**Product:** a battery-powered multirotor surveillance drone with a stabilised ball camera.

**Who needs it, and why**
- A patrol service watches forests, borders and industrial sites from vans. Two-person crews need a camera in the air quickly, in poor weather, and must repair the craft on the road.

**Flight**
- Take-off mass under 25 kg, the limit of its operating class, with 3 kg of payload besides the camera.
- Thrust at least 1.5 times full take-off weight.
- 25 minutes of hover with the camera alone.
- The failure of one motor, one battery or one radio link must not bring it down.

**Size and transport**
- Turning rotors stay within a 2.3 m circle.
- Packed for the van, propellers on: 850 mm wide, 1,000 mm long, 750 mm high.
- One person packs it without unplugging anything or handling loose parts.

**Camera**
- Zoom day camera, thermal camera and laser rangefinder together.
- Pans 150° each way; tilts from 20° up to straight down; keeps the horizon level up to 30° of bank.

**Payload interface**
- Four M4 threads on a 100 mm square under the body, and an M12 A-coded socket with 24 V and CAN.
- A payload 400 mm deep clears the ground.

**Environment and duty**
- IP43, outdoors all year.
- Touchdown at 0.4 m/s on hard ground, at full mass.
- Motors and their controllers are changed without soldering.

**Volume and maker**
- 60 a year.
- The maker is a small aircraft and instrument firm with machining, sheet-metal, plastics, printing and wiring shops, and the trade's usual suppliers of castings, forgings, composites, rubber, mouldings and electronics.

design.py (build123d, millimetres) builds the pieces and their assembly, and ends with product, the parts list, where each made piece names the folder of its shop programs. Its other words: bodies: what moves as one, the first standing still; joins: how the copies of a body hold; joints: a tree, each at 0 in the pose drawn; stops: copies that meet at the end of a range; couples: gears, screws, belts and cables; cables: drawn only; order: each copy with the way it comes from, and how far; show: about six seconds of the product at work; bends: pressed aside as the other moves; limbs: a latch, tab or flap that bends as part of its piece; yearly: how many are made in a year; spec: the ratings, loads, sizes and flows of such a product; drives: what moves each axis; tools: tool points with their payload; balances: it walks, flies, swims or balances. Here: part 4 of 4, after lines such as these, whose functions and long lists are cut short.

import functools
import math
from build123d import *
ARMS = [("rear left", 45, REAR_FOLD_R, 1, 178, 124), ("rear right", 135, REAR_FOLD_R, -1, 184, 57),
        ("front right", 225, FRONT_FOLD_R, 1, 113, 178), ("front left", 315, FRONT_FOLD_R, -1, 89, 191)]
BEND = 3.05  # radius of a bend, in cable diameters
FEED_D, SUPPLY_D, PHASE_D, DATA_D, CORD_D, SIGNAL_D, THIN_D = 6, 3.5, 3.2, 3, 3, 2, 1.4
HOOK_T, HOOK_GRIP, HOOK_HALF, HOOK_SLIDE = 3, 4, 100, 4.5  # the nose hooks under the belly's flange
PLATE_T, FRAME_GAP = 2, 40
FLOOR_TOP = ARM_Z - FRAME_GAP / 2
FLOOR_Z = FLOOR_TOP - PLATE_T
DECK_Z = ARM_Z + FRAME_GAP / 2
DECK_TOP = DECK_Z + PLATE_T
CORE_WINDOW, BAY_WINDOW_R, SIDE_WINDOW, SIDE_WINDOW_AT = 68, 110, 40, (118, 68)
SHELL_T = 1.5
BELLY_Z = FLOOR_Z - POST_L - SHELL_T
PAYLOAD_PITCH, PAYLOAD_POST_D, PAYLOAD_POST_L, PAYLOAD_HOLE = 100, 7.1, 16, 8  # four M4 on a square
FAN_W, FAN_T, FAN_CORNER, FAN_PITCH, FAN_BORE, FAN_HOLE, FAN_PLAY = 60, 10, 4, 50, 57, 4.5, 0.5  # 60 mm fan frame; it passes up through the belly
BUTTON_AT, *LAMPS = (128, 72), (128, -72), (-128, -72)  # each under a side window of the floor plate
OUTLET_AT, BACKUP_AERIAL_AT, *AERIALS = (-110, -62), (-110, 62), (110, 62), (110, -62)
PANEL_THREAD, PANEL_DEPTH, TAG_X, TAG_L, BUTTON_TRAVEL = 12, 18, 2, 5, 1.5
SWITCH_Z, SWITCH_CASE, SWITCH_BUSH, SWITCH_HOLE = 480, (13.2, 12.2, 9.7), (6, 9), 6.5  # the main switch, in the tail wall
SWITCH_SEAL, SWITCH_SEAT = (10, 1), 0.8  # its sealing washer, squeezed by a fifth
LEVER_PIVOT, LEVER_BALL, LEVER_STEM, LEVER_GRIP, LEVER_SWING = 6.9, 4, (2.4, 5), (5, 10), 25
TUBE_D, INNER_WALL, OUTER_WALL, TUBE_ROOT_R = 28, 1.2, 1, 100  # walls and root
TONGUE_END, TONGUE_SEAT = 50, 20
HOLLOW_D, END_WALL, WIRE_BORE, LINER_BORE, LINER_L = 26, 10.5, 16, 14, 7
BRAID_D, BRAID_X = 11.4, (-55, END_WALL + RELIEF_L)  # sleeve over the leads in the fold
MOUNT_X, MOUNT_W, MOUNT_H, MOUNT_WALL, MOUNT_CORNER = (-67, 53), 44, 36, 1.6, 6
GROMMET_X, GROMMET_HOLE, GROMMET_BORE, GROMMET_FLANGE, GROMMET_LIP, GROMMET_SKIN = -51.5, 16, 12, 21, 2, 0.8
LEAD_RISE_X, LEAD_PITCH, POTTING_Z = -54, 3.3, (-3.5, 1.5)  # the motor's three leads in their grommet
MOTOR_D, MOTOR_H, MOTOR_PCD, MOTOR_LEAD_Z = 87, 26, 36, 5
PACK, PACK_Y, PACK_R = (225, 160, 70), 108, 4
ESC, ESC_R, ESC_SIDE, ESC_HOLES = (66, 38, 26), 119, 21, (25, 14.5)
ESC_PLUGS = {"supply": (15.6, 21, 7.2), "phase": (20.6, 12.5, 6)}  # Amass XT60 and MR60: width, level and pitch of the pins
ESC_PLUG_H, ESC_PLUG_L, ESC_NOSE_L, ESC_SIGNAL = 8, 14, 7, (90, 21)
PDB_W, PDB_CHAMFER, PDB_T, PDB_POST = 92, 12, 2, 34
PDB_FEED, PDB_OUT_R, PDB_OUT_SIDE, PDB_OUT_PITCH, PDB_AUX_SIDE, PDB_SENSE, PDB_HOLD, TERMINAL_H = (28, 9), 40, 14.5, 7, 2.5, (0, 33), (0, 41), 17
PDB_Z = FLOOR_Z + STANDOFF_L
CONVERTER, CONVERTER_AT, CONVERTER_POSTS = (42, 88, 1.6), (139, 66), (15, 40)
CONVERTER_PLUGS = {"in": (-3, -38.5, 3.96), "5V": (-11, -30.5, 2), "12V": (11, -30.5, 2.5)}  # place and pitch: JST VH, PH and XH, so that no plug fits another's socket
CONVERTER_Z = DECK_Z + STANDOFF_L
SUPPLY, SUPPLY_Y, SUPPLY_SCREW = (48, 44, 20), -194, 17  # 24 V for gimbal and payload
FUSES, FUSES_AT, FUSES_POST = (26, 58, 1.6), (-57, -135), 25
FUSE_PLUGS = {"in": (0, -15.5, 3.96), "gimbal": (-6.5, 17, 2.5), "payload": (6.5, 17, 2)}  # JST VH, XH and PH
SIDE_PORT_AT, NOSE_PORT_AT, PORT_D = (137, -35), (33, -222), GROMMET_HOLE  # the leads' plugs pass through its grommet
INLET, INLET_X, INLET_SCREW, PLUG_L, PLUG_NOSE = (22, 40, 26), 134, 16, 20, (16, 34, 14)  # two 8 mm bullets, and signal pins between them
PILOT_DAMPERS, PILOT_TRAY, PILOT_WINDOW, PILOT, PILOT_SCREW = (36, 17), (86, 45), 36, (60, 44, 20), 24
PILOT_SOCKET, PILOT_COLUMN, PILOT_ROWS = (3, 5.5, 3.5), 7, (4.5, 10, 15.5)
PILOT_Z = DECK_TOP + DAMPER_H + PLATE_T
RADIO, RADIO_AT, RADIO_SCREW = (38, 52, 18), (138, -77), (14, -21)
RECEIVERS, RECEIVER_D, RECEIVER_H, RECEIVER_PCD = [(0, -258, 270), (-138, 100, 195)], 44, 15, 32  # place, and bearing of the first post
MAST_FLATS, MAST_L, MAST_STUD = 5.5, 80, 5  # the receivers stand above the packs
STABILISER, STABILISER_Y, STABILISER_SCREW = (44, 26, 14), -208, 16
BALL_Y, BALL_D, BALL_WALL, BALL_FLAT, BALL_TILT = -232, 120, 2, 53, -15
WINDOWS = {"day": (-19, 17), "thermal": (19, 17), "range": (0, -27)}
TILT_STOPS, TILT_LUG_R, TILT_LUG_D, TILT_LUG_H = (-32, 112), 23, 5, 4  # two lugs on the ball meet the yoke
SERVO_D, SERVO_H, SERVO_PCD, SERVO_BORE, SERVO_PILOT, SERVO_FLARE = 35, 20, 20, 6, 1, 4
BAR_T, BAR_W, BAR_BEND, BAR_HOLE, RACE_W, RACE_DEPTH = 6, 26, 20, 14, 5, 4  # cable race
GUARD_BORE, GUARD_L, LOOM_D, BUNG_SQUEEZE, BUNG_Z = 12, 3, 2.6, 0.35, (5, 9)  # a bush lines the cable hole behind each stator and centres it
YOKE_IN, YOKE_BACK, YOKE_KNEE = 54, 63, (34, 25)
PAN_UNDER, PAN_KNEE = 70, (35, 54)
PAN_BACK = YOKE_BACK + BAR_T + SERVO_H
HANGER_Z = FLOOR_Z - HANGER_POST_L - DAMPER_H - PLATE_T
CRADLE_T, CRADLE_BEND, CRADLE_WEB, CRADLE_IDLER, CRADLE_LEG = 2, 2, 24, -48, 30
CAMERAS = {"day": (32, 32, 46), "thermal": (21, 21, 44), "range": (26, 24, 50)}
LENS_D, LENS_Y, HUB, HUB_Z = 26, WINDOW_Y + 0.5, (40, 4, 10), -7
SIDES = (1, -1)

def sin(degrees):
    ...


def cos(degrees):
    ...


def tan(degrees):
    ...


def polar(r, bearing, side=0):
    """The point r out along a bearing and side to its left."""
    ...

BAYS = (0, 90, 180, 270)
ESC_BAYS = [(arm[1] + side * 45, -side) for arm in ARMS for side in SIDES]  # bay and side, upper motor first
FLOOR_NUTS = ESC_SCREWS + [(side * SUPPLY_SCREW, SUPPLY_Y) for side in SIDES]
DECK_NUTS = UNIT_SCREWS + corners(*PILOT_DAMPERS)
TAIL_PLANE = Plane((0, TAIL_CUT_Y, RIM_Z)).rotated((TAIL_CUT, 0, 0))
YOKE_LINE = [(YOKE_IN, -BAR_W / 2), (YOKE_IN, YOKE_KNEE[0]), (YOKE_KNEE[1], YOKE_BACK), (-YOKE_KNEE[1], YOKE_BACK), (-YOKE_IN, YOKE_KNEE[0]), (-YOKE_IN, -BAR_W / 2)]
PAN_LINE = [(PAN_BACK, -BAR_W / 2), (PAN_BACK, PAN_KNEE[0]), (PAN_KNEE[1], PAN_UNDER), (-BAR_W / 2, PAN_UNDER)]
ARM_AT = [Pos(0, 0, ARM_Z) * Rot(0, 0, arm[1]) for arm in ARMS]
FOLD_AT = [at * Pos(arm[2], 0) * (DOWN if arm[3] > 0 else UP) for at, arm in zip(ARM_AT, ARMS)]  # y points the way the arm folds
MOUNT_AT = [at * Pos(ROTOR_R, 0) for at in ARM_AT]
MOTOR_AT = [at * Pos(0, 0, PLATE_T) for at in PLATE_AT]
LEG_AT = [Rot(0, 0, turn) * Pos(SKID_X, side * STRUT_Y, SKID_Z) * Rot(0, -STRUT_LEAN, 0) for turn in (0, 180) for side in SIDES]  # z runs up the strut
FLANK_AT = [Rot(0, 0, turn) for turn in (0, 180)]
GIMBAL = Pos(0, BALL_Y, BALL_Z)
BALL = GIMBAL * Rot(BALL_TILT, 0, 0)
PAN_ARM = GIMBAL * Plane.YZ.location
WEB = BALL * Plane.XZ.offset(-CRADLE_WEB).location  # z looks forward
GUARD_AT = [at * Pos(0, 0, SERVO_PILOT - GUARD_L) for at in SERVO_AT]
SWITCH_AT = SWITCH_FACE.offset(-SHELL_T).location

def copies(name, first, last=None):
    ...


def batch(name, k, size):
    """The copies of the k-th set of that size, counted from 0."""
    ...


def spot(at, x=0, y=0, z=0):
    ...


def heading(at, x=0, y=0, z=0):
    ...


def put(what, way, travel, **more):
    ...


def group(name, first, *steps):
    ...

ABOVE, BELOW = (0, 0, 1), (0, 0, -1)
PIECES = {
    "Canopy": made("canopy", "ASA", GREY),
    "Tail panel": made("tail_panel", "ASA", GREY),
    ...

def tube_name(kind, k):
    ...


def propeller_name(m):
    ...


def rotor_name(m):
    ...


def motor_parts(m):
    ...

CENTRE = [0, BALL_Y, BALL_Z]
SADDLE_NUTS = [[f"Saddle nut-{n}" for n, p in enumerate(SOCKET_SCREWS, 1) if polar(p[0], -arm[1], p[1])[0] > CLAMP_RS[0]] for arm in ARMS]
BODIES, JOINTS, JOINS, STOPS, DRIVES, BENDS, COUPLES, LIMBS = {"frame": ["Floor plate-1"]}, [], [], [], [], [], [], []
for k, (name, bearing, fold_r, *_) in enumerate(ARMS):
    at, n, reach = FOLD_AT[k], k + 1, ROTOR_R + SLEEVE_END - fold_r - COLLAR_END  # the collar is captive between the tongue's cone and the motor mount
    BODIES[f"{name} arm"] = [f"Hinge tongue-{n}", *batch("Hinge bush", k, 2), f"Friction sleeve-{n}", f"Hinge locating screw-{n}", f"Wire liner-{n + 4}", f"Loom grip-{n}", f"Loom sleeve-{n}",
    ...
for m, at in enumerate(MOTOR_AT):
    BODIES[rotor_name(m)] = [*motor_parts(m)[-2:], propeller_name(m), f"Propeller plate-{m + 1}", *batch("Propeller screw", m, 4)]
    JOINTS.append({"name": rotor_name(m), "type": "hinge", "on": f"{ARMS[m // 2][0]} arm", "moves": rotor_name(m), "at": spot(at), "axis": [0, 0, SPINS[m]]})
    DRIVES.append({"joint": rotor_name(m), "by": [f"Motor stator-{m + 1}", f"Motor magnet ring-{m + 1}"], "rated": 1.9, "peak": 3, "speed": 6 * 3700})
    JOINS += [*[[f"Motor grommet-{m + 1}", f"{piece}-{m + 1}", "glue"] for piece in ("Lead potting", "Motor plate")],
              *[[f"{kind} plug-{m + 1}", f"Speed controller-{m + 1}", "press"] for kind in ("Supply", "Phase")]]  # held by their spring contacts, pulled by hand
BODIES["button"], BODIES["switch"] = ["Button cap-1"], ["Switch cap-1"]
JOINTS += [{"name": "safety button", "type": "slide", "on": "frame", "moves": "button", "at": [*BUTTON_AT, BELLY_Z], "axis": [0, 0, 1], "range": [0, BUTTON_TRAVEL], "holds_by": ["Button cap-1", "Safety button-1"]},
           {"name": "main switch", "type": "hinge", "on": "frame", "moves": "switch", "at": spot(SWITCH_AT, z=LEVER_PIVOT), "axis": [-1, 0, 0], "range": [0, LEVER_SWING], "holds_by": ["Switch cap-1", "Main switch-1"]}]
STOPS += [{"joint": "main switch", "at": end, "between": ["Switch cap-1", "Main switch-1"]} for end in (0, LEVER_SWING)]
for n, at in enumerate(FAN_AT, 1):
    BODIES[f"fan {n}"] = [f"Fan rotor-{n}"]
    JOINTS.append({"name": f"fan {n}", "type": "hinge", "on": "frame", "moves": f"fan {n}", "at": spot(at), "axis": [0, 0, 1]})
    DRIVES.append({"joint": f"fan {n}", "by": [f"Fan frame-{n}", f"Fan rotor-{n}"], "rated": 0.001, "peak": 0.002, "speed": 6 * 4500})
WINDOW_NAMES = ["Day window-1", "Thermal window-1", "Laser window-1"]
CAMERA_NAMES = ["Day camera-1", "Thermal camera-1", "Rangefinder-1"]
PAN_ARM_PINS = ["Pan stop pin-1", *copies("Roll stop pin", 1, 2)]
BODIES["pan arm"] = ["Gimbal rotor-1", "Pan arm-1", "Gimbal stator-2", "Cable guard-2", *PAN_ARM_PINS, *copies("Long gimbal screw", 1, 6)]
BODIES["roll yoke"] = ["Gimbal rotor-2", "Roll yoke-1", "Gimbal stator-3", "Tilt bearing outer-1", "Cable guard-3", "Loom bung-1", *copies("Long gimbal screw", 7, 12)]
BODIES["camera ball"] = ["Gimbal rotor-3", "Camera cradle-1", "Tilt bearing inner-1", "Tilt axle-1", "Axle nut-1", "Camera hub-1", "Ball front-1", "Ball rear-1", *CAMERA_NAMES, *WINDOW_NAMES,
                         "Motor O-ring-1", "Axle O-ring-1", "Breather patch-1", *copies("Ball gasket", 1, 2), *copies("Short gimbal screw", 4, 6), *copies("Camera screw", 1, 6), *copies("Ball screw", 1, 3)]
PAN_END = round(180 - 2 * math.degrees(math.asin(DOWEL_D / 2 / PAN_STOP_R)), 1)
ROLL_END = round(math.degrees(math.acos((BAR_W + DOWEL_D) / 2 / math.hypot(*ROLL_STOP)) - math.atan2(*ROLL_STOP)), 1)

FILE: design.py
for n, (name, on, moves, axis, span, stops) in enumerate((
        ("pan", "frame", "pan arm", [0, 0, 1], [-PAN_END, PAN_END], [["Pan stop pin-1", "Pan stop stud-1"]] * 2),
        ("roll", "pan arm", "roll yoke", [0, 1, 0], [-ROLL_END, ROLL_END], [["Roll yoke-1", pin] for pin in PAN_ARM_PINS[1:]]),
        ("tilt", "roll yoke", "camera ball", [1, 0, 0], [stop - BALL_TILT for stop in TILT_STOPS], [[half, "Roll yoke-1"] for half in ("Ball rear-1", "Ball front-1")])), 1):
    JOINTS.append({"name": name, "type": "hinge", "on": on, "moves": moves, "at": CENTRE, "axis": axis, "range": span})
    STOPS += [{"joint": name, "at": end, "between": between} for end, between in zip(span, stops)]
    DRIVES.append({"joint": name, "by": [f"Gimbal stator-{n}", f"Gimbal rotor-{n}"], "rated": 0.1, "peak": 0.2, "speed": 120})
FLOOR_INSERTS = copies("Clinch nut", 1, 16) + copies("Small clinch nut", 1, len(FLOOR_NUTS)) + copies("Board standoff", 1, 6)
DECK_INSERTS = copies("Small clinch nut", len(FLOOR_NUTS) + 1, len(FLOOR_NUTS + DECK_NUTS)) + copies("Board standoff", 7, 14)
HUNG_POSTS = copies("Payload standoff", 1, 4) + copies("Fan standoff", 1, 16)
GUARDED = ["Gimbal hanger-1", "Pan arm-1", "Roll yoke-1"]
JOINS += [*[[copy, "Floor plate-1", "press"] for copy in FLOOR_INSERTS + HUNG_POSTS], *[[copy, "Deck plate-1", "press"] for copy in DECK_INSERTS],
          *[[copy, "Rim frame-1", "press"] for copy in copies("Rim insert", 1, 2)],  # knurled and melted in
          ["Rim frame-1", "Canopy-1", "glue"], ["Tail panel-1", "Canopy-1", "glue"], ["Tail mesh-1", "Tail panel-1", "glue"], *[["Tail bead-1", piece, "glue"] for piece in ("Rim frame-1", "Tail panel-1")],
          ["Nose hook-1", "Canopy-1", "glue"], *[[copy, "Rim frame-1", "glue"] for copy in ["Canopy gasket-1", *copies("Gasket stop", 1, 2)]], *[[copy, "Deck plate-1", "glue"] for copy in copies("Lead guard", 1, 2)],
          *[[pin, "Pan arm-1", "press"] for pin in PAN_ARM_PINS], ["Pan stop stud-1", "Gimbal hanger-1", "press"], ["Loom bung-1", "Gimbal stator-3", "press"], ["Breather patch-1", "Ball rear-1", "glue"],
          *[[f"Battery plug-{n}", f"Battery inlet-{n}", "press"] for n in (1, 2)],  # held by its spring contacts, pulled by hand
          *[[copy, "Ball front-1", "glue"] for copy in WINDOW_NAMES + copies("Ball gasket", 1, 2)], *[[f"Cable guard-{n}", piece, "glue"] for n, piece in enumerate(GUARDED, 1)],
          ["Camera hub-1", "Camera cradle-1", "glue"], ["Axle nut-1", "Camera cradle-1", "press"], ["Tilt bearing inner-1", "Tilt axle-1", "press"]]


def arm_steps(k):
    at, mount, name, n = FOLD_AT[k], MOUNT_AT[k], ARMS[k][0], k + 1
    out, back, side = heading(at, x=1), heading(at, x=-1), heading(at, y=-1)
    motors = [group(f"motor {m + 1}", f"Motor plate-{m + 1}", put(f"Motor grommet-{m + 1}", heading(MOTOR_AT[m], z=1), 10), put(motor_parts(m), heading(MOTOR_AT[m], z=1), 20),
                    put(batch("Motor screw", m, 4), heading(MOTOR_AT[m], z=-1), 15), {"put": [f"Lead potting-{m + 1}"], "in_place": "poured"}) for m in (2 * k, 2 * k + 1)]
    return [*motors,
            group(f"{name} tongue", f"Hinge tongue-{n}", put(f"Friction sleeve-{n}", heading(at, z=1), 25), *[put(bush, heading(at, z=way), 25) for bush, way in zip(batch("Hinge bush", k, 2), SIDES)],
                  put(f"Wire liner-{n + 4}", out, 55), put(f"Loom grip-{n}", out, 45), put(f"Loom sleeve-{n}", back, 30), put(tube_name("outer", k), out, 40), put(f"Hinge locating screw-{n}", side, 10)),
            group(f"{name} collar", f"Lock collar-{n}", put(f"Collar O-ring-{n}", out, 15)),
            group(f"{name} arm", f"Hinge fork-{n}", put(f"Wire liner-{n}", back, 65), put(tube_name("inner", k), back, 45), put(f"Collar catch-{n}", side, 10), put(batch("Collar catch screw", k, 2), side, 10),
                  {"put": [f"Arm seal-{n}"], "in_place": "wound"}, put(f"Tube grommet-{n}", back, 15), put(f"@{name} tongue", out, 70), put(f"Hinge pin-{n}", heading(at, z=1), 35), put(f"@{name} collar", out, 330), put(f"Motor mount-{n}", out, 50),
                  put(f"Mount locating screw-{n}", ABOVE, 10), put(f"Pinch screw-{n}", heading(mount, y=-1), 25),
                  *[step for m, way in ((2 * k, ABOVE), (2 * k + 1, BELOW)) for step in (put(f"@motor {m + 1}", way, 20), put(batch("Plate screw", m, 4), way, 15))])]


def gear_steps(s):
    legs = (2 * s + 1, 2 * s + 2)
    up, across = heading(LEG_AT[2 * s], z=1), heading(LEG_AT[2 * s], y=1)
    back = [-v for v in across]
    return [group(f"gear {s + 1}", f"Skid-{s + 1}", *[put(f"Skid tee-{n}", way, 360) for n, way in zip(legs, (across, back))], put(copies("Strut", *legs), up, 55),
                  *[put(f"Tee pin-{n}", way, 40) for n, way in zip(legs, (across, back))], *[put(f"Skid cap-{n}", (0, way, 0), 110) for n, way in zip(legs, (-1, 1))]),
            put(f"@gear {s + 1}", [-v for v in up], 90), put(copies("Strut bolt", *legs), back, 55), put(copies("Strut nut", *legs), across, 15)]


def servo_parts(n):
    return [f"Gimbal stator-{n}", f"Gimbal rotor-{n}"]


def guard_step(n):
    return put(f"Cable guard-{n}", heading(GUARD_AT[n - 1], z=-1), 10)


def saddle_steps(k):
    return [group(f"saddle {k + 1}", f"Root saddle-{k + 1}", put(SADDLE_NUTS[k], ABOVE, 25), put(batch("Saddle dowel", k, 2), BELOW, 10)), put(f"@saddle {k + 1}", ABOVE, 30)]


def over_lever(what, way, start):
    """Along the switch's bush from start, aside, and along its leaning lever."""
    lean = LEVER_SWING / 2
    moves = [(0, 0, SWITCH_BUSH[1] + 0.1 - start), (0, -3 * tan(lean), 0), (0, -20 * sin(lean), 20 * cos(lean))]
    return {"put": what, "path": [[round(way * v, 2) for v in (SWITCH_AT * Pos(*move)).position - SWITCH_AT.position] for move in moves]}


def socket_steps(k):
    return [group(f"socket {k + 1}", f"Strut socket-{k + 1}", put(batch("Socket dowel", k, 2), ABOVE, 10)), put(f"@socket {k + 1}", BELOW, 30)]


# Each arm is bonded with its loom inside, in a jig that holds the hinge pin parallel to the tubes' locating holes. The locating screws only keep a slack clamp from turning: root clamps and
#   motor mounts are tightened on a levelling fixture, to 0.2 degrees. Collar, thread and O-ring go on greased, the motor plates on a non-setting sealant; each motor's grommet is bedded in
#   the sealant that pots its leads. A jig sets the rim frame and the nose hook in the canopy.
# The inlets come down with the deck; their leads end in ring lugs, which are screwed to the power board's terminals through the deck's middle window before the pilot tray goes on.
# Service: a fan comes out downward by four screws and the plug in its slack lead. Two thumb screws free the canopy; the packs and the avionics lift out. A speed controller is unscrewed from above and drawn
#   outward off its two plugs: the front and rear ones through the deck's windows, the other four once the deck is lifted, with the lugs undone and the arms still clamped. Nothing is unsoldered.
#   A motor comes off with its plate, each skid by two bolts, each strut socket from outside, and the gimbal by six screws, the belly's grommet and the plug at its controller.
#   With these off and the arms drawn from their slackened clamps, the belly comes off downward; no wear part is behind it.
LOOK, BEHIND = heading(WEB, z=1), heading(WEB, z=-1)
ORDER = [
    {"put": ["Floor plate-1"]}, put(FLOOR_INSERTS, BELOW, 12), put(["Plate grommet-1", *HUNG_POSTS], ABOVE, 20),
    put(copies("Belly post", 1, 6) + copies("Gimbal post", 1, 4) + copies("Catch post", 1, 2), BELOW, 10), put(copies("Post screw", 1, 12), ABOVE, 12),
    put(copies("Tie post", 1, 4), ABOVE, 10), put(copies("Tie screw", 1, 4), BELOW, 12),
    put(copies("Speed controller", 1, 8) + ["Power board-1", "Fuse board-1", "Payload converter-1"], ABOVE, 30), put(copies("Controller screw", 1, len(FLOOR_NUTS)), ABOVE, 30), put(copies("Board screw", 1, 6), ABOVE, 25),
    *[step for k in range(4) for step in saddle_steps(k)],
    group("belly", "Belly-1", put("Belly grommet-1", BELOW, 10), put(["Safety button-1", "Button cap-1"], BELOW, 30), over_lever(["Main switch-1", "Switch cap-1"], -1, 0),
          over_lever(["Switch seal-1"], 1, SHELL_T), over_lever(["Switch nut-1"], 1, SHELL_T + SWITCH_SEAT),
          put(["Port lamp-1", "Starboard lamp-1", "Payload socket-1", "Backup aerial-1", *copies("Aerial", 1, 2)], BELOW, 30), put(copies("Large panel nut", 1, 2) + copies("Small panel nut", 1, 5), ABOVE, 80)),
    put("@belly", BELOW, 100), put(copies("Belly limiter", 1, 6), BELOW, 10), put(copies("Belly washer", 1, 6), BELOW, 10), put(copies("Belly screw", 1, 6), BELOW, 12),
    *[step for k in range(4) for step in socket_steps(k)], put(copies("Inner socket screw", 1, 8), BELOW, 25), put(copies("Frame spacer", 1, 8), ABOVE, 50), put(copies("Outer socket screw", 1, 8), BELOW, 25),
    *[put(batch("Strut seal", s, 2), heading(LEG_AT[2 * s], z=-1), 100) for s in (0, 1)],
    *[step for k, arm in enumerate(ARMS) for step in (*arm_steps(k), put(f"@{arm[0]} arm", heading(ARM_AT[k], x=1), 170))],
    put(copies("Root cap", 1, 4), ABOVE, 50), put(copies("Root locating screw", 1, 4), ABOVE, 15), put(copies("Inner clamp bolt", 1, 8), ABOVE, 55),
    *[put([f"{kind} plug-{m}" for m, (at, _) in enumerate(ESC_BAYS, 1) if at % 360 == bay], (*polar(-1, bay), 0), 10) for kind in ("Phase", "Supply") for bay in BAYS],
    group("pilot", "Pilot tray-1", put("Flight controller-1", ABOVE, 10), put(copies("Pilot screw", 1, 2), BELOW, 10)),
    *[group(f"receiver {k + 1}", f"Satellite receiver-{k + 1}", put(batch("Receiver post", k, 3), BELOW, 10)) for k in range(2)],
    group("deck", "Deck plate-1", put(DECK_INSERTS, BELOW, 12), put(copies("Plate grommet", 2, 6) + copies("Lead guard", 1, 2), ABOVE, 15), put(copies("Converter board", 1, 2), ABOVE, 10),
          put(copies("Board screw", 7, 14), ABOVE, 12), put(["Radio-1", "Backup radio-1", "Gimbal controller-1", *copies("Pilot damper", 1, 4), *copies("Battery inlet", 1, 2)], ABOVE, 20),
          put(copies("Unit screw", 1, 10), ABOVE, 40), put("@receiver 1", ABOVE, 30), put("@receiver 2", ABOVE, 30), put(copies("Receiver screw", 1, 6), BELOW, 10)),
    put("@deck", ABOVE, 30), put(copies("Tie screw", 5, 8), ABOVE, 100), put("@pilot", ABOVE, 20), put(copies("Pilot tray screw", 1, 4), ABOVE, 30),
    put(copies("Battery tray", 1, 2), ABOVE, 100), put(copies("Outer clamp bolt", 1, 8) + copies("Deck screw", 1, 8) + copies("Spacer screw", 1, 8), ABOVE, 65), put(copies("Battery pad", 1, 4), ABOVE, 20),
    *gear_steps(0), *gear_steps(1),
    *[put([f"Fan frame-{n}", f"Fan rotor-{n}"], BELOW, 20) for n in range(1, 5)], put(copies("Fan filter mesh", 1, 4), BELOW, 10), put(copies("Fan screw", 1, 16), BELOW, 15),
    put(copies("Gimbal damper", 1, 4), BELOW, 12),
    group("hanger", "Gimbal hanger-1", put("Pan stop stud-1", ABOVE, 15), guard_step(1), put(servo_parts(1), BELOW, 10), put(copies("Short gimbal screw", 1, 3), ABOVE, 10)),
    put("@hanger", BELOW, 20), put(copies("Hanger screw", 1, 4) + copies("Catch washer", 1, 2), BELOW, 30), put(copies("Catch screw", 1, 2), BELOW, 30),
    group("pan", "Pan arm-1", put(PAN_ARM_PINS[0], ABOVE, 10), put(PAN_ARM_PINS[1:], (0, -1, 0), 10), guard_step(2), put(servo_parts(2), (0, -1, 0), 20), put(copies("Long gimbal screw", 4, 6), (0, 1, 0), 15)),
    put("@pan", BELOW, 20), put(copies("Long gimbal screw", 1, 3), BELOW, 15),
    put("Roll yoke-1", (0, -1, 0), 100), put(copies("Long gimbal screw", 7, 9), (0, -1, 0), 15),
    group("face", "Ball front-1", put(WINDOW_NAMES, LOOK, 25), put(copies("Ball gasket", 1, 2), BEHIND, 10), put("Axle O-ring-1", BEHIND, 15)),
    group("back", "Ball rear-1", put("Breather patch-1", (1, 0, 0), 10)),
    group("ball", "Camera cradle-1", put("Axle nut-1", (1, 0, 0), 10), put(servo_parts(3), (1, 0, 0), 10), put(copies("Short gimbal screw", 4, 6), (-1, 0, 0), 10),
          put("Loom bung-1", (1, 0, 0), 15), put("Motor O-ring-1", (1, 0, 0), 15),
          put("Camera hub-1", LOOK, 50), put(CAMERA_NAMES, LOOK, 50), put(copies("Camera screw", 1, 6), BEHIND, 10), put("@face", LOOK, 90), put("@back", BEHIND, 40), put(copies("Ball screw", 1, 3), BEHIND, 45)),
    group("axle", "Tilt axle-1", put(["Tilt bearing outer-1", "Tilt bearing inner-1"], (1, 0, 0), 20)),
    put("@ball", (0, -1, 0), 90), put("@axle", (-1, 0, 0), 25), guard_step(3), put(copies("Long gimbal screw", 10, 12), (1, 0, 0), 15),
    put(copies("Battery", 1, 2), ABOVE, 100), {"put": copies("Battery strap", 1, 4), "in_place": "threaded"}, put(copies("Battery plug", 1, 2), ABOVE, 20),
    group("rim", "Rim frame-1", put(copies("Rim insert", 1, 2), ABOVE, 10), put(copies("Gasket stop", 1, 2), BELOW, 10), put("Canopy gasket-1", BELOW, 10)),
    group("tail", "Tail panel-1", put("Tail mesh-1", TAIL_PLANE.z_dir, 10)),
    group("canopy", "Canopy-1", put("@rim", BELOW, 60), put("Nose hook-1", BELOW, 20), put("@tail", [-v for v in TAIL_PLANE.z_dir], 20), {"put": ["Tail bead-1"], "in_place": "poured"}),
    {"put": ["@canopy"], "path": [[0, -HOOK_SLIDE, 0], [0, 0, 120]]}, put(copies("Canopy thumb screw", 1, 2), BELOW, 80),
    *[put([copy for m in range(n, 8, 2) for copy in names(m)], way, 25) for n, way in enumerate((ABOVE, BELOW))
      for names in (lambda m: [propeller_name(m)], lambda m: [f"Propeller plate-{m + 1}"], lambda m: batch("Propeller screw", m, 4))],
]


def wire(d, colour, *runs):
    """A cable along straight runs (body, bend radius, corners), rounded at each corner."""
    nodes = [(body, radius, Vector(*p)) for body, radius, points in runs for p in points]
    ways = [(b[2] - a[2]).normalized() for a, b in zip(nodes, nodes[1:])]
    through = [(nodes[0][0], nodes[0][2], ways[0])]
    for (body, radius, corner), a, b in zip(nodes[1:], ways, ways[1:]):
        reach = radius * tan(a.get_angle(b) / 2)
        through += [(body, corner - a * reach, a), *([(body, corner - (a - b).normalized() * (math.hypot(radius, reach) - radius), (a + b).normalized())] if a.dot(b) < -0.1 else []), (body, corner + b * reach, b)]
    through.append((nodes[-1][0], nodes[-1][2], ways[-1]))
    through = [p for p, q in zip(through, through[1:]) if (p[1] - q[1]).length > 0.3] + through[-1:]
    return {"d": d, "finish": f"{colour} rubber", "through": [[body, [round(v, 2) for v in p], [round(v, 4) for v in way]] for body, p, way in through]}


def fixed(d, colour, *points):
    return wire(d, colour, ("frame", BEND * d, points))


def twin(at, start, route, end):
    """Both leads of a pair, side by side; start and end are the middle of two terminals and the way from there to the positive one."""
    return [fixed(THIN_D, colour, *[spot(at, *(Vector(*p) + Vector(*aside) * pole)) for p, aside in (start, *[(p, (PAIR, 0, PAIR)) for p in route], end)]) for pole, colour in POLE_COLOURS.items()]


def lead(at, d, colour, *points):
    return fixed(d, colour, *[spot(at, *p) for p in points])


def pilot_socket(column, row):
    return PILOT[0] / 2 - PILOT_SOCKET[0], column * PILOT_COLUMN, PILOT_Z + PILOT_ROWS[row]


def from_pilot(column, row, level):
    """Out of one of the flight controller's sockets, and down through the lead window."""
    _, y, z = pilot_socket(column, row)
    return [pilot_socket(column, row), (DROP_X[row], y, z), (DROP_X[row], y, level)]


def converter_pins(name, shift=0):
    x, y, pitch = CONVERTER_PLUGS[name]
    return (CONVERTER_AT[0] + x + 2 * pitch * shift, CONVERTER_AT[1] + y, CONVERTER_Z + CONVERTER[2] + PLUG_H[pitch]), (-pitch / 2, 0, 0)


def fuse_pins(name):
    x, y, pitch = FUSE_PLUGS[name]
    return (FUSES_AT[0] + x, FUSES_AT[1] + y, PDB_Z + FUSES[2] + PLUG_H[pitch]), (-pitch / 2, 0, 0)


def switch_tags(side):
    return spot(SWITCH_AT, side * TAG_X, 0, -SWITCH_CASE[2] - TAG_L), [TAG_X * v for v in heading(SWITCH_AT, y=-1)]


def race(line, lane):
    """The middle of a gimbal bar's cable race at its two knees."""
    points = [Vector(*p) for p in line[:4]]
    normals = [Vector(b.Y - a.Y, a.X - b.X).normalized() for a, b in zip(points, points[1:])]
    return [(*tuple(p + (m + n) * (RACE_MIDDLE / (1 + m.dot(n))))[:2], lane) for p, m, n in zip(points[1:], normals, normals[1:])]


def phase_lead(m, n):
    k, side, lane = m // 2, SIDES[m % 2], 60 * (1 - n)
    bay, arm = Rot(0, 0, ESC_BAYS[m][0]), ARM_AT[k]
    y, z = polar(BUNDLE_R, lane)
    (_, level, pitch), pin = ESC_PLUGS["phase"], side * (n - 1)
    start = [spot(bay, x, -side * (ESC_SIDE + pin * pitch), FLOOR_TOP + level) for x in (ESC_BACK, ESC_BACK - 5)]
    inside = [spot(arm, PHASE_TURNS[1 + pin], side * y, side * z - PHASE_DIP), spot(arm, TUBE_ROOT_R - 10, side * y, side * z)]
    radii = [BUNDLE_R, (BUNDLE_R + COIL_R) / 2, *[COIL_R] * (COIL_STEPS - 3), (BUNDLE_R + COIL_R) / 2, BUNDLE_R]
    coil = [spot(arm, ARMS[k][2] + COIL_END - COIL_L * (1 - step / COIL_STEPS), *polar(side * r, lane + 45 * step)) for step, r in enumerate(radii)]
    y, z = -z, side * y
    lead_z, v = side * (MOUNT_H / 2 + PLATE_T + MOTOR_LEAD_Z), side * (n - 1) * LEAD_PITCH
    low, high, wide = side * LOOP_LEVELS[0], side * LOOP_LEVELS[1], LOOP_R - v
    loop = [(LOOP_START, side * y, z), (-LOOP_FLARE[0], -wide, low), (LOOP_END - v, -wide, low), (LOOP_END - v, wide, high), (-LOOP_FLARE[1], wide, high), (-2 * LOOP_FLARE[1], -v, high)]
    out = [spot(MOUNT_AT[k], *p) for p in (*loop, (LEAD_RISE_X, -v, high), (LEAD_RISE_X, -v, lead_z), (-MOTOR_D / 2, -v, lead_z))]
    knuckle = [spot(arm, ARMS[k][2] + x, side * y, z) for x in (-END_WALL, END_WALL, TONGUE_END)]
    return wire(PHASE_D, ("red", "yellow", "black")[n], ("frame", BEND * PHASE_D, [*start, *inside, *coil, knuckle[0]]), (f"{ARMS[k][0]} arm", BEND * PHASE_D, [*knuckle[1:], *out]))


def coil_corners(radius, first, way):
    """The square about a coil, corner by corner from the bearing first: two sizes across the coil's axis, and the way along it."""
    return [(*polar(radius * math.sqrt(2), first + way * 90 * k), k * LOOM_PITCH / 4) for k in range(4 * LOOM_TURNS)]


def gimbal_loom():
    """From the controller through the three hollow shafts to the camera hub, with a branch to each motor's driver."""
    bend, top, back, side, z = BEND * LOOM_D, PAN_UNDER + RACE_MIDDLE, PAN_BACK + RACE_MIDDLE, YOKE_IN + RACE_MIDDLE, DECK_TOP + 11
    foot, (x0, y0, z0), hub_y, hub_z = PAN_COIL_Z - LOOM_TURNS * LOOM_PITCH, TILT_COIL_AT, CRADLE_WEB - HUB[1] / 2, HUB_Z + (HUB[2] - LOOM_D) / 2
    pan = [(x, BALL_Y + y, PAN_COIL_Z - along - LOOM_PITCH / 8) for x, y, along in coil_corners(PAN_COIL_R, 45, 1)]
    tilt = [(x0 - along, y0 + y, z0 + z) for y, z, along in coil_corners(TILT_COIL_R, 135, -1)]
    tilt = [(YOKE_IN / 2, 0, 0), (0, *tilt[0][1:]), *tilt, (x0 - LOOM_TURNS * LOOM_PITCH, *tilt[0][1:]), (x0 - LOOM_TURNS * LOOM_PITCH - 1, hub_y, hub_z), (-HUB[0] / 2, hub_y, hub_z)]
    loom = wire(LOOM_D, "black", ("frame", bend, [(0, STABILISER_Y - STABILISER[1] / 2, z), (0, BALL_Y, z), (0, BALL_Y, PAN_COIL_Z), (PAN_COIL_R, BALL_Y, PAN_COIL_Z), pan[0]]),
                ("frame", PAN_COIL_R - 0.3, pan[1:-1]), ("frame", bend, [pan[-1], (PAN_COIL_R, BALL_Y, foot), (0, BALL_Y, foot)]),
                ("pan arm", bend, [spot(PAN_ARM, LANE, top, 0)]), ("pan arm", BAR_BEND + RACE_MIDDLE, [spot(PAN_ARM, *p) for p in race(PAN_LINE, LANE)[::-1]]), ("pan arm", bend, [spot(GIMBAL, LANE, back, LANE)]),
                ("roll yoke", bend, [spot(GIMBAL, LANE, YOKE_BACK + RACE_MIDDLE, LANE)]), ("roll yoke", BAR_BEND + RACE_MIDDLE, [spot(GIMBAL, *p) for p in race(YOKE_LINE, LANE)[::-1]]),
                ("roll yoke", bend, [spot(GIMBAL, side, 0, LANE / 2), spot(GIMBAL, YOKE_IN - BUNG_Z[1], 0, 0)]), ("camera ball", bend, [spot(BALL, *p) for p in tilt]))
    splice, outside, over = BELLY_Z - 2 * GROMMET_LIP, -PAN_COIL_R - 6, HANGER_Z + PLATE_T + 4  # this branch passes outside the pan coil
    branches = [fixed(THIN_D, "black", *[(x, BALL_Y, z) for x, z in ((0, splice), (outside, splice), (outside, over), (-BRANCH_R, over), (-BRANCH_R, HANGER_Z - SERVO_PILOT))])]
    for body, at, line, end in (("pan arm", PAN_ARM, PAN_LINE, ((BRANCH_LANE, back, BRANCH_R), (BRANCH_R, back, 0), (BRANCH_R, PAN_BACK - SERVO_PILOT, 0))),
                                ("roll yoke", GIMBAL, YOKE_LINE, ((side, BRANCH_R, BRANCH_LANE), (side, 0, BRANCH_R), (YOKE_IN - SERVO_PILOT, 0, BRANCH_R)))):
        near, far = (Vector(*p) for p in race(line, BRANCH_LANE))  # the splice lies between the knees, where the loom doesn't twist
        branches.append(wire(THIN_D, "black", (body, BAR_BEND + RACE_MIDDLE, [spot(at, *(near + far) / 2), spot(at, *near)]), (body, BEND * THIN_D, [spot(GIMBAL, *p) for p in end])))
    return [loom, *branches]


# Rails: two 12-cell packs in parallel give 44.4 V (50.4 V full), 60 A in hover and 230 A at full thrust, each by its own fuse and output switch, its plug and an 8 AWG pair to two M5 screw
#   terminals on the power board; the ring lugs aren't drawn
#   The power board feeds each 60 A speed controller by a 12 AWG pair with an XT60 plug, each converter board by a 3 A fuse and the payload converter by a 5 A fuse, all three by 20 AWG pairs; these fuses break 1500 A.
#   Both converter boards give 5 V 1.5 A to the flight controller, which passes it to receivers and lamps. Each gives 12 V 1.5 A to one radio and two fans, which run while the craft is on:
#   the 12 V socket is netted in pairs, plus and ground, with the radio on pins 3 and 4 and a fan on each side. Each fan's lead has a plug in its slack beside the fan.
#   The payload converter gives 24 V 6 A to the fuse board. A slow 2 A fuse there feeds the gimbal (1.4 A rated, 4.5 A for under a second), and a fast 2 A fuse the payload socket (1.5 A), which has CAN
#   from the flight controller too. The board's capacitor blows that fuse on a short before the converter folds back.
# Rotors: speed controller n drives motor n by an MR60 plug and three 14 AWG phase leads through tube, fold and mount; it senses back-EMF, so there is no encoder or brake. Its signal lead comes from the flight controller.
#   The leads cross the fold in a braided sleeve that the tongue grips. Folding draws 36 mm from a coil in the inner tube; a stretched shock cord, tied to the sleeve and knotted behind the tube's grommet,
#   draws it back as the arm opens. A loop in the mount lets the motor be lifted and unplugged. The bullet plugs in it, the small plugs and the cable ties aren't drawn
# Gimbal: one loom (a 24 AWG pair for 24 V, a CAN pair, two micro-coax for video) plugs into its controller and ends at the camera hub, which feeds the three cameras. Each motor has its driver and
#   encoder inside, and takes 24 V and CAN (1.4 A peak) by a branch of two 28 AWG and two 32 AWG PTFE cores. The loom is gripped in the belly's grommet, at the splices between the knees
#   of each race, and by the bung in the tilt motor's fixed shaft, and lies loose between. Pan and tilt each wind a set coil of four turns, 470 and 310 mm free, under the belly and inside the ball.
# Battery: each pack's gauge reports cells, current, heat and charge over CAN, by its plug's signal pins, to the flight controller, which also reads the bus by a divider on the power board.
#   It warns at 30 %, flies home while the charge left still covers the way, and lands at 10 %. As soon as a pack drops out, it holds the total under 150 A, the rating of the other's plug.
# Link: video and commands go by 2.4 GHz, commands by 868 MHz too; the three aerials hang under the belly, clear of packs and plates. Losing a link never stops a motor: with both gone the craft hovers
#   for 3 s, flies home and lands, or without satellites lands where it is. The two receivers, 384 mm apart, give the heading; the compass in the nose is the fallback.
# Stop: the main switch, a locking lever in sight on the tail, opens each pack's enable loop by a pole of its own, and the packs' output switches cut all power, the drives' too. While the motors are armed,
#   two solid-state relays on the power board bridge its poles, so that neither a knock nor a failed contact cuts the power in the air; the flight controller's "armed" line, in the lead that reads the bus,
#   can only close them. The safety button's pair goes to the flight controller and holds back all eight motor signals on the ground; the remote's guarded kill switch disarms at any time.
LOOP_START, LOOP_END, LOOP_FLARE, LOOP_R, LOOP_LEVELS = -58, 30, (25, 18), 13.2, (1.8, 5.3)
LOOM_TURNS, LOOM_PITCH, PAN_COIL_R, PAN_COIL_Z, TILT_COIL_R, TILT_COIL_AT = 4, 3.2, 16.2, BELLY_Z - 11, 8.2, (-22, -3, -9.5)
PHASE_TURNS, PHASE_DIP = (46, 53, 60), 4
COIL_R, COIL_L, COIL_END, COIL_STEPS = 9.5, 150, BRAID_X[0] - 4, 18  # eight steps to a turn
BUNDLE_R, LANE, BRANCH_R, BRANCH_LANE, PAIR, DROP_X = 3.3, -1, 5, 1.2, 0.75, (56, 63)
PLUG_H = {3.96: 11, 2.5: 7, 2: 7, 1.25: 5}  # by pitch
RACE_MIDDLE, ESC_BACK, HUB_FACE = BAR_T - RACE_DEPTH + 1.5, ESC_R - ESC[0] / 2 - ESC_PLUG_L, CRADLE_WEB - HUB[1]
PDB_TOP, ESC_TOP, SUPPLY_TOP, PLUG_TOP, TAG_Z = PDB_Z + PDB_T, FLOOR_TOP + ESC[2], FLOOR_TOP + SUPPLY[2], DECK_TOP + INLET[2] + PLUG_L, BELLY_Z + PANEL_DEPTH + TAG_L

HIGH_LANE, MID_LANE, LOW_LANE, FAN_LANE = DECK_Z - 4.5, DECK_Z - 8, DECK_Z - 12, FLOOR_Z - 5  # levels under the plates
UNIT_Z, UNIT_FACE, INLET_FACE, PACK_END, GAP = DECK_TOP + 9, RADIO_AT[1] + RADIO[1] / 2, INLET_X - INLET[0] / 2, PACK[0] / 2, (117, 23)  # GAP: between a pack's corner and the plug
POLE_COLOURS, TAGS, ABREAST, STACKED = {1: "red", -1: "black"}, (TAG_X, 0, 0), (PAIR, 0, 0), (0, 0, PAIR)
LEFT, RIGHT = FLANK_AT
CABLES = [phase_lead(m, n) for m in range(8) for n in range(3)] + gimbal_loom()
CABLES += [lead(at, CORD_D, "white", (TUBE_ROOT_R - 2, 0, 0), (arm[2] + BRAID_X[0], 0, 0)) for at, arm in zip(ARM_AT, ARMS)]
for bay, side in ESC_BAYS:
    _, level, pitch = ESC_PLUGS["supply"]
    for pole, colour in POLE_COLOURS.items():
        pad, pin, z = side * PDB_OUT_SIDE + pole * PDB_OUT_PITCH / 2, side * ESC_SIDE + pole * pitch / 2, FLOOR_TOP + level
        CABLES.append(lead(Rot(0, 0, bay), SUPPLY_D, colour, (PDB_OUT_R, pad, PDB_TOP), (PDB_OUT_R, pad, z), (ESC_BACK - 5, pin, z), (ESC_BACK, pin, z)))
for at in FLANK_AT:
    for pole, colour in POLE_COLOURS.items():
        y, over, lug = pole * PDB_FEED[1], PLUG_TOP + 22.5 + 3.5 * pole, PDB_TOP + TERMINAL_H + FEED_D / 2
        CABLES += [lead(at, FEED_D, colour, (INLET_X, y, PLUG_TOP), (INLET_X, y, over), (INLET_X, -57 - y, over), (PACK_END, -57 - y, over)),
                   lead(at, FEED_D, colour, (INLET_FACE, y, UNIT_Z), (100, y, UNIT_Z), (76, y, lug), (PDB_FEED[0], y, lug))]
    for side in SIDES:  # signals to the speed controllers on this flank
        near, far, drop, level = (ESC_SIGNAL[0], side * ESC_SIGNAL[1]), (ESC_SIGNAL[1], side * ESC_SIGNAL[0]), (72, side * 16), ESC_TOP + 7
        CABLES += [lead(at, SIGNAL_D, "white", pilot_socket(2 * side, 1), (*drop, PILOT_Z + PILOT_ROWS[1]), (*drop, level), (*near, level), (*near, ESC_TOP)),
                   lead(at, SIGNAL_D, "white", *from_pilot(2 * side, 0, level), (*far, level), (*far, ESC_TOP))]
    inlet, five, radio, top = converter_pins("in"), converter_pins("5V"), converter_pins("12V"), PILOT_Z + PILOT_ROWS[2]
    CABLES += [lead(at, DATA_D, "black", (INLET_X + 7, 0, PLUG_TOP), (INLET_X + 7, 0, PLUG_TOP + 11), (INLET_X + 7, -38, PLUG_TOP + 11), (PACK_END, -38, PLUG_TOP + 11)),
               lead(at, SIGNAL_D, "blue", (INLET_FACE, -3, UNIT_Z + 10), (105, -3, UNIT_Z + 10), (70, -3, top), (45, 0, top), pilot_socket(0, 2)),
               lead(at, DATA_D, "black", pilot_socket(-2, 2), (80, -14, top), (GAP[0], -GAP[1], top - 4), (122, -38, UNIT_Z), (122, UNIT_FACE, UNIT_Z)),
               *twin(at, ((PDB_OUT_R, 0, PDB_TOP), (0, PDB_AUX_SIDE, 0)), [(PDB_OUT_R, 0, LOW_LANE), (88, 2, LOW_LANE), (88, 2, top - 7), (*GAP, top - 7), (*inlet[0][:2], top - 7)], inlet),
               *twin(at, five, [(*five[0][:2], top), (*GAP, top), (80, 14, top)], (pilot_socket(2, 2), STACKED)),
               *twin(at, radio, [(*radio[0][:2], top - 10), (152, -10, top - 10), (152, -38, UNIT_Z)], ((152, UNIT_FACE, UNIT_Z), STACKED))]
    for shift, x, down, fan in ((1, 97, (123, 56), [(123, 40), (68, 40), (68, 20), (BAY_WINDOW_R - FAN_W / 2, 20)]), (-1, 93, (115, 77), [(42, 84), (42, 132), (FAN_W / 2, 132)])):
        (*pins, z), over = converter_pins("12V", shift)[0], top + 6 + 2 * shift
        CABLES.append(lead(at, SIGNAL_D, "black", (*pins, z), (*pins, over), (*GAP, over), (x, 15, over), (x, 15, MID_LANE), (*down, MID_LANE), *[(*p, FAN_LANE) for p in (down, *fan)]))
for at, side in ((LEFT, 1), (LEFT, -1), (RIGHT, 1)):  # safety button and lamps
    start, *down = from_pilot(side, 1, HIGH_LANE)
    x, y = BUTTON_AT[0], side * BUTTON_AT[1]
    CABLES += twin(at, (start, STACKED), [*down, (66, side * 26, HIGH_LANE), (x, y, HIGH_LANE)], ((x, y, TAG_Z), TAGS))
for side, route in ((1, [(8, -36)]), (-1, [(-8, 66), (-70, 42)])):  # the main switch's poles, each to an inlet and to its relay
    (x, y), tags, clear = (side * (SIDE_PORT_AT[0] - 2), side * (SIDE_PORT_AT[1] + 2)), switch_tags(side), ESC_R + ESC[0] / 2 + 4
    relay = (PDB_HOLD[0] + side * 1.25, PDB_HOLD[1])
    CABLES += [*twin(LEFT, tags, [(*p, LOW_LANE) for p in ((side * 8, clear), *route, (x, y))] + [(x, y, UNIT_Z + 5)], ((x, -side * INLET[1] / 2, UNIT_Z + 5), STACKED)),
               *twin(LEFT, tags, [(side * TAG_X, clear, MID_LANE), (*relay, MID_LANE)], ((*relay, PDB_TOP + PLUG_H[1.25]), (0.625, 0, 0)))]
for at, shift, (x, y) in ((LEFT, 3, AERIALS[0]), (LEFT, -1, AERIALS[1]), (RIGHT, -1, [-v for v in BACKUP_AERIAL_AT])):  # coax
    port = (SIDE_PORT_AT[0] + shift, SIDE_PORT_AT[1] - 2)
    CABLES.append(lead(at, SIGNAL_D, "brown", (port[0], UNIT_FACE, UNIT_Z), (*port, UNIT_Z), (*port, MID_LANE), (x, y, LOW_LANE), (x, y, BELLY_Z + PANEL_THREAD)))
(NOSE_X, NOSE_Y), FUSED = NOSE_PORT_AT, [fuse_pins(name) for name in FUSE_PLUGS]
CABLES += [*twin(LEFT, ((0, -PDB_OUT_R, PDB_TOP), (PDB_AUX_SIDE, 0, 0)), [(0, -PDB_OUT_R, LOW_LANE), (0, SUPPLY_Y + 16, LOW_LANE)], ((0, SUPPLY_Y + 16, SUPPLY_TOP), ABREAST)),
           *twin(LEFT, ((-8, SUPPLY_Y + 16, SUPPLY_TOP), ABREAST), [(-8, SUPPLY_Y + 16, LOW_LANE), (*FUSED[0][0][:2], LOW_LANE)], FUSED[0]),
           *twin(LEFT, FUSED[1], [(*FUSED[1][0][:2], MID_LANE), (-62, -170, MID_LANE), (-2 - NOSE_X, NOSE_Y + 1, MID_LANE), (-2 - NOSE_X, NOSE_Y + 1, UNIT_Z), (-2 - NOSE_X, STABILISER_Y, UNIT_Z)],
                 ((-STABILISER[0] / 2, STABILISER_Y, UNIT_Z), STACKED)),
           *twin(LEFT, FUSED[2], [(*p, LOW_LANE) for p in (FUSED[2][0][:2], (-44, -58), (-70, -49), OUTLET_AT)], ((*OUTLET_AT, BELLY_Z + PANEL_DEPTH), TAGS)),
           lead(RIGHT, SIGNAL_D, "blue", pilot_socket(0, 1), (70, 0, PILOT_Z + PILOT_ROWS[1]), (70, 0, HIGH_LANE), (92, 30, HIGH_LANE), (-OUTLET_AT[0], -OUTLET_AT[1] - 3, MID_LANE - 4),
                (-OUTLET_AT[0], -OUTLET_AT[1] - 3, BELLY_Z + PANEL_DEPTH)),
           lead(LEFT, THIN_D, "yellow", *from_pilot(0, 0, HIGH_LANE), (12, 0, HIGH_LANE), (*PDB_SENSE, HIGH_LANE), (*PDB_SENSE, PDB_TOP + PLUG_H[1.25])),
           lead(LEFT, SIGNAL_D, "black", *from_pilot(-1, 0, HIGH_LANE), (30, -30, HIGH_LANE), (6, -70, HIGH_LANE), (6, -165, HIGH_LANE), (NOSE_X, NOSE_Y, MID_LANE), (NOSE_X, NOSE_Y, UNIT_Z),
                (NOSE_X, STABILISER_Y - 1, UNIT_Z), (STABILISER[0] / 2, STABILISER_Y - 1, UNIT_Z)),
           lead(RIGHT, SIGNAL_D, "black", *from_pilot(1, 0, HIGH_LANE), (30, 30, HIGH_LANE), (6, 70, HIGH_LANE), (6, 165, HIGH_LANE), (NOSE_X - 2, 2 - NOSE_Y, MID_LANE), (NOSE_X - 2, 2 - NOSE_Y, DECK_TOP + 25),
                (0, -BALL_Y, DECK_TOP + 45), (0, -RECEIVERS[0][1], DECK_TOP + 60), (0, -RECEIVERS[0][1], DECK_TOP + MAST_L)),
           lead(RIGHT, SIGNAL_D, "black", pilot_socket(-1, 2), (75, -7, PILOT_Z + PILOT_ROWS[2]), (GAP[0], -GAP[1], PLUG_TOP - 10), (140, -70, PLUG_TOP - 5),
                *[(-RECEIVERS[1][0], -RECEIVERS[1][1], z) for z in (PLUG_TOP, DECK_TOP + MAST_L)]),
           lead(LEFT, DATA_D, "blue", (STABILISER[0] / 2, STABILISER_Y + 6, UNIT_Z), (125, STABILISER_Y + 6, UNIT_Z), (RADIO_AT[0], RADIO_AT[1] - RADIO[1] / 2, UNIT_Z)),
           *[wire(THIN_D, "black", ("camera ball", BEND * THIN_D, [spot(BALL, x, HUB_FACE, HUB_Z), spot(BALL, x, 10, HUB_Z), spot(BALL, x, 10, z - math.copysign(CAMERAS[name][1] / 2, z))]))
             for name, (x, z) in {name: (0.9 * u, v) for name, (u, v) in WINDOWS.items()}.items()]]


def flying(turns, **gimbal):
    return {"move": {**{rotor_name(m): 360 * turns for m in range(8)}, **{f"fan {n}": 360 * turns for n in range(1, 5)}, **gimbal}, "seconds": 1.5, "steady": True}


product = {
    "name": "Coaxial X8 surveillance drone",
    "yearly": 60,
    "pieces": PIECES, "bodies": BODIES, "joins": JOINS, "joints": JOINTS, "stops": STOPS, "drives": DRIVES, "bends": BENDS, "limbs": LIMBS, "couples": COUPLES,
    # Extra payload hangs from the four M4 standoffs under the belly; the tool point is the middle of their square.
    "tools": [{"on": "Floor plate-1", "at": [0, 0, FLOOR_TOP - PAYLOAD_POST_L], "payload_kg": 3}, {"on": "Day camera-1", "at": spot(WEB, *WINDOWS["day"], CRADLE_WEB - LENS_Y), "payload_kg": 0}],
    "balances": True,
    "cables": CABLES,
    "order": ORDER,
    "show": [flying(2, pan=0, roll=0, tilt=50), flying(5, pan=90, roll=20, tilt=65), flying(8, pan=-90, roll=-20, tilt=100), flying(10, pan=0, roll=0, tilt=0)],
    "spec": {"grams": 19900,
             "volts": 44.4, "ip": 43,
             "loads": [{"on": f"Motor mount-{k + 1}", "newtons": 140, "way": [0, 0, 1], "at": spot(at)} for k, at in enumerate(MOUNT_AT)]},
}
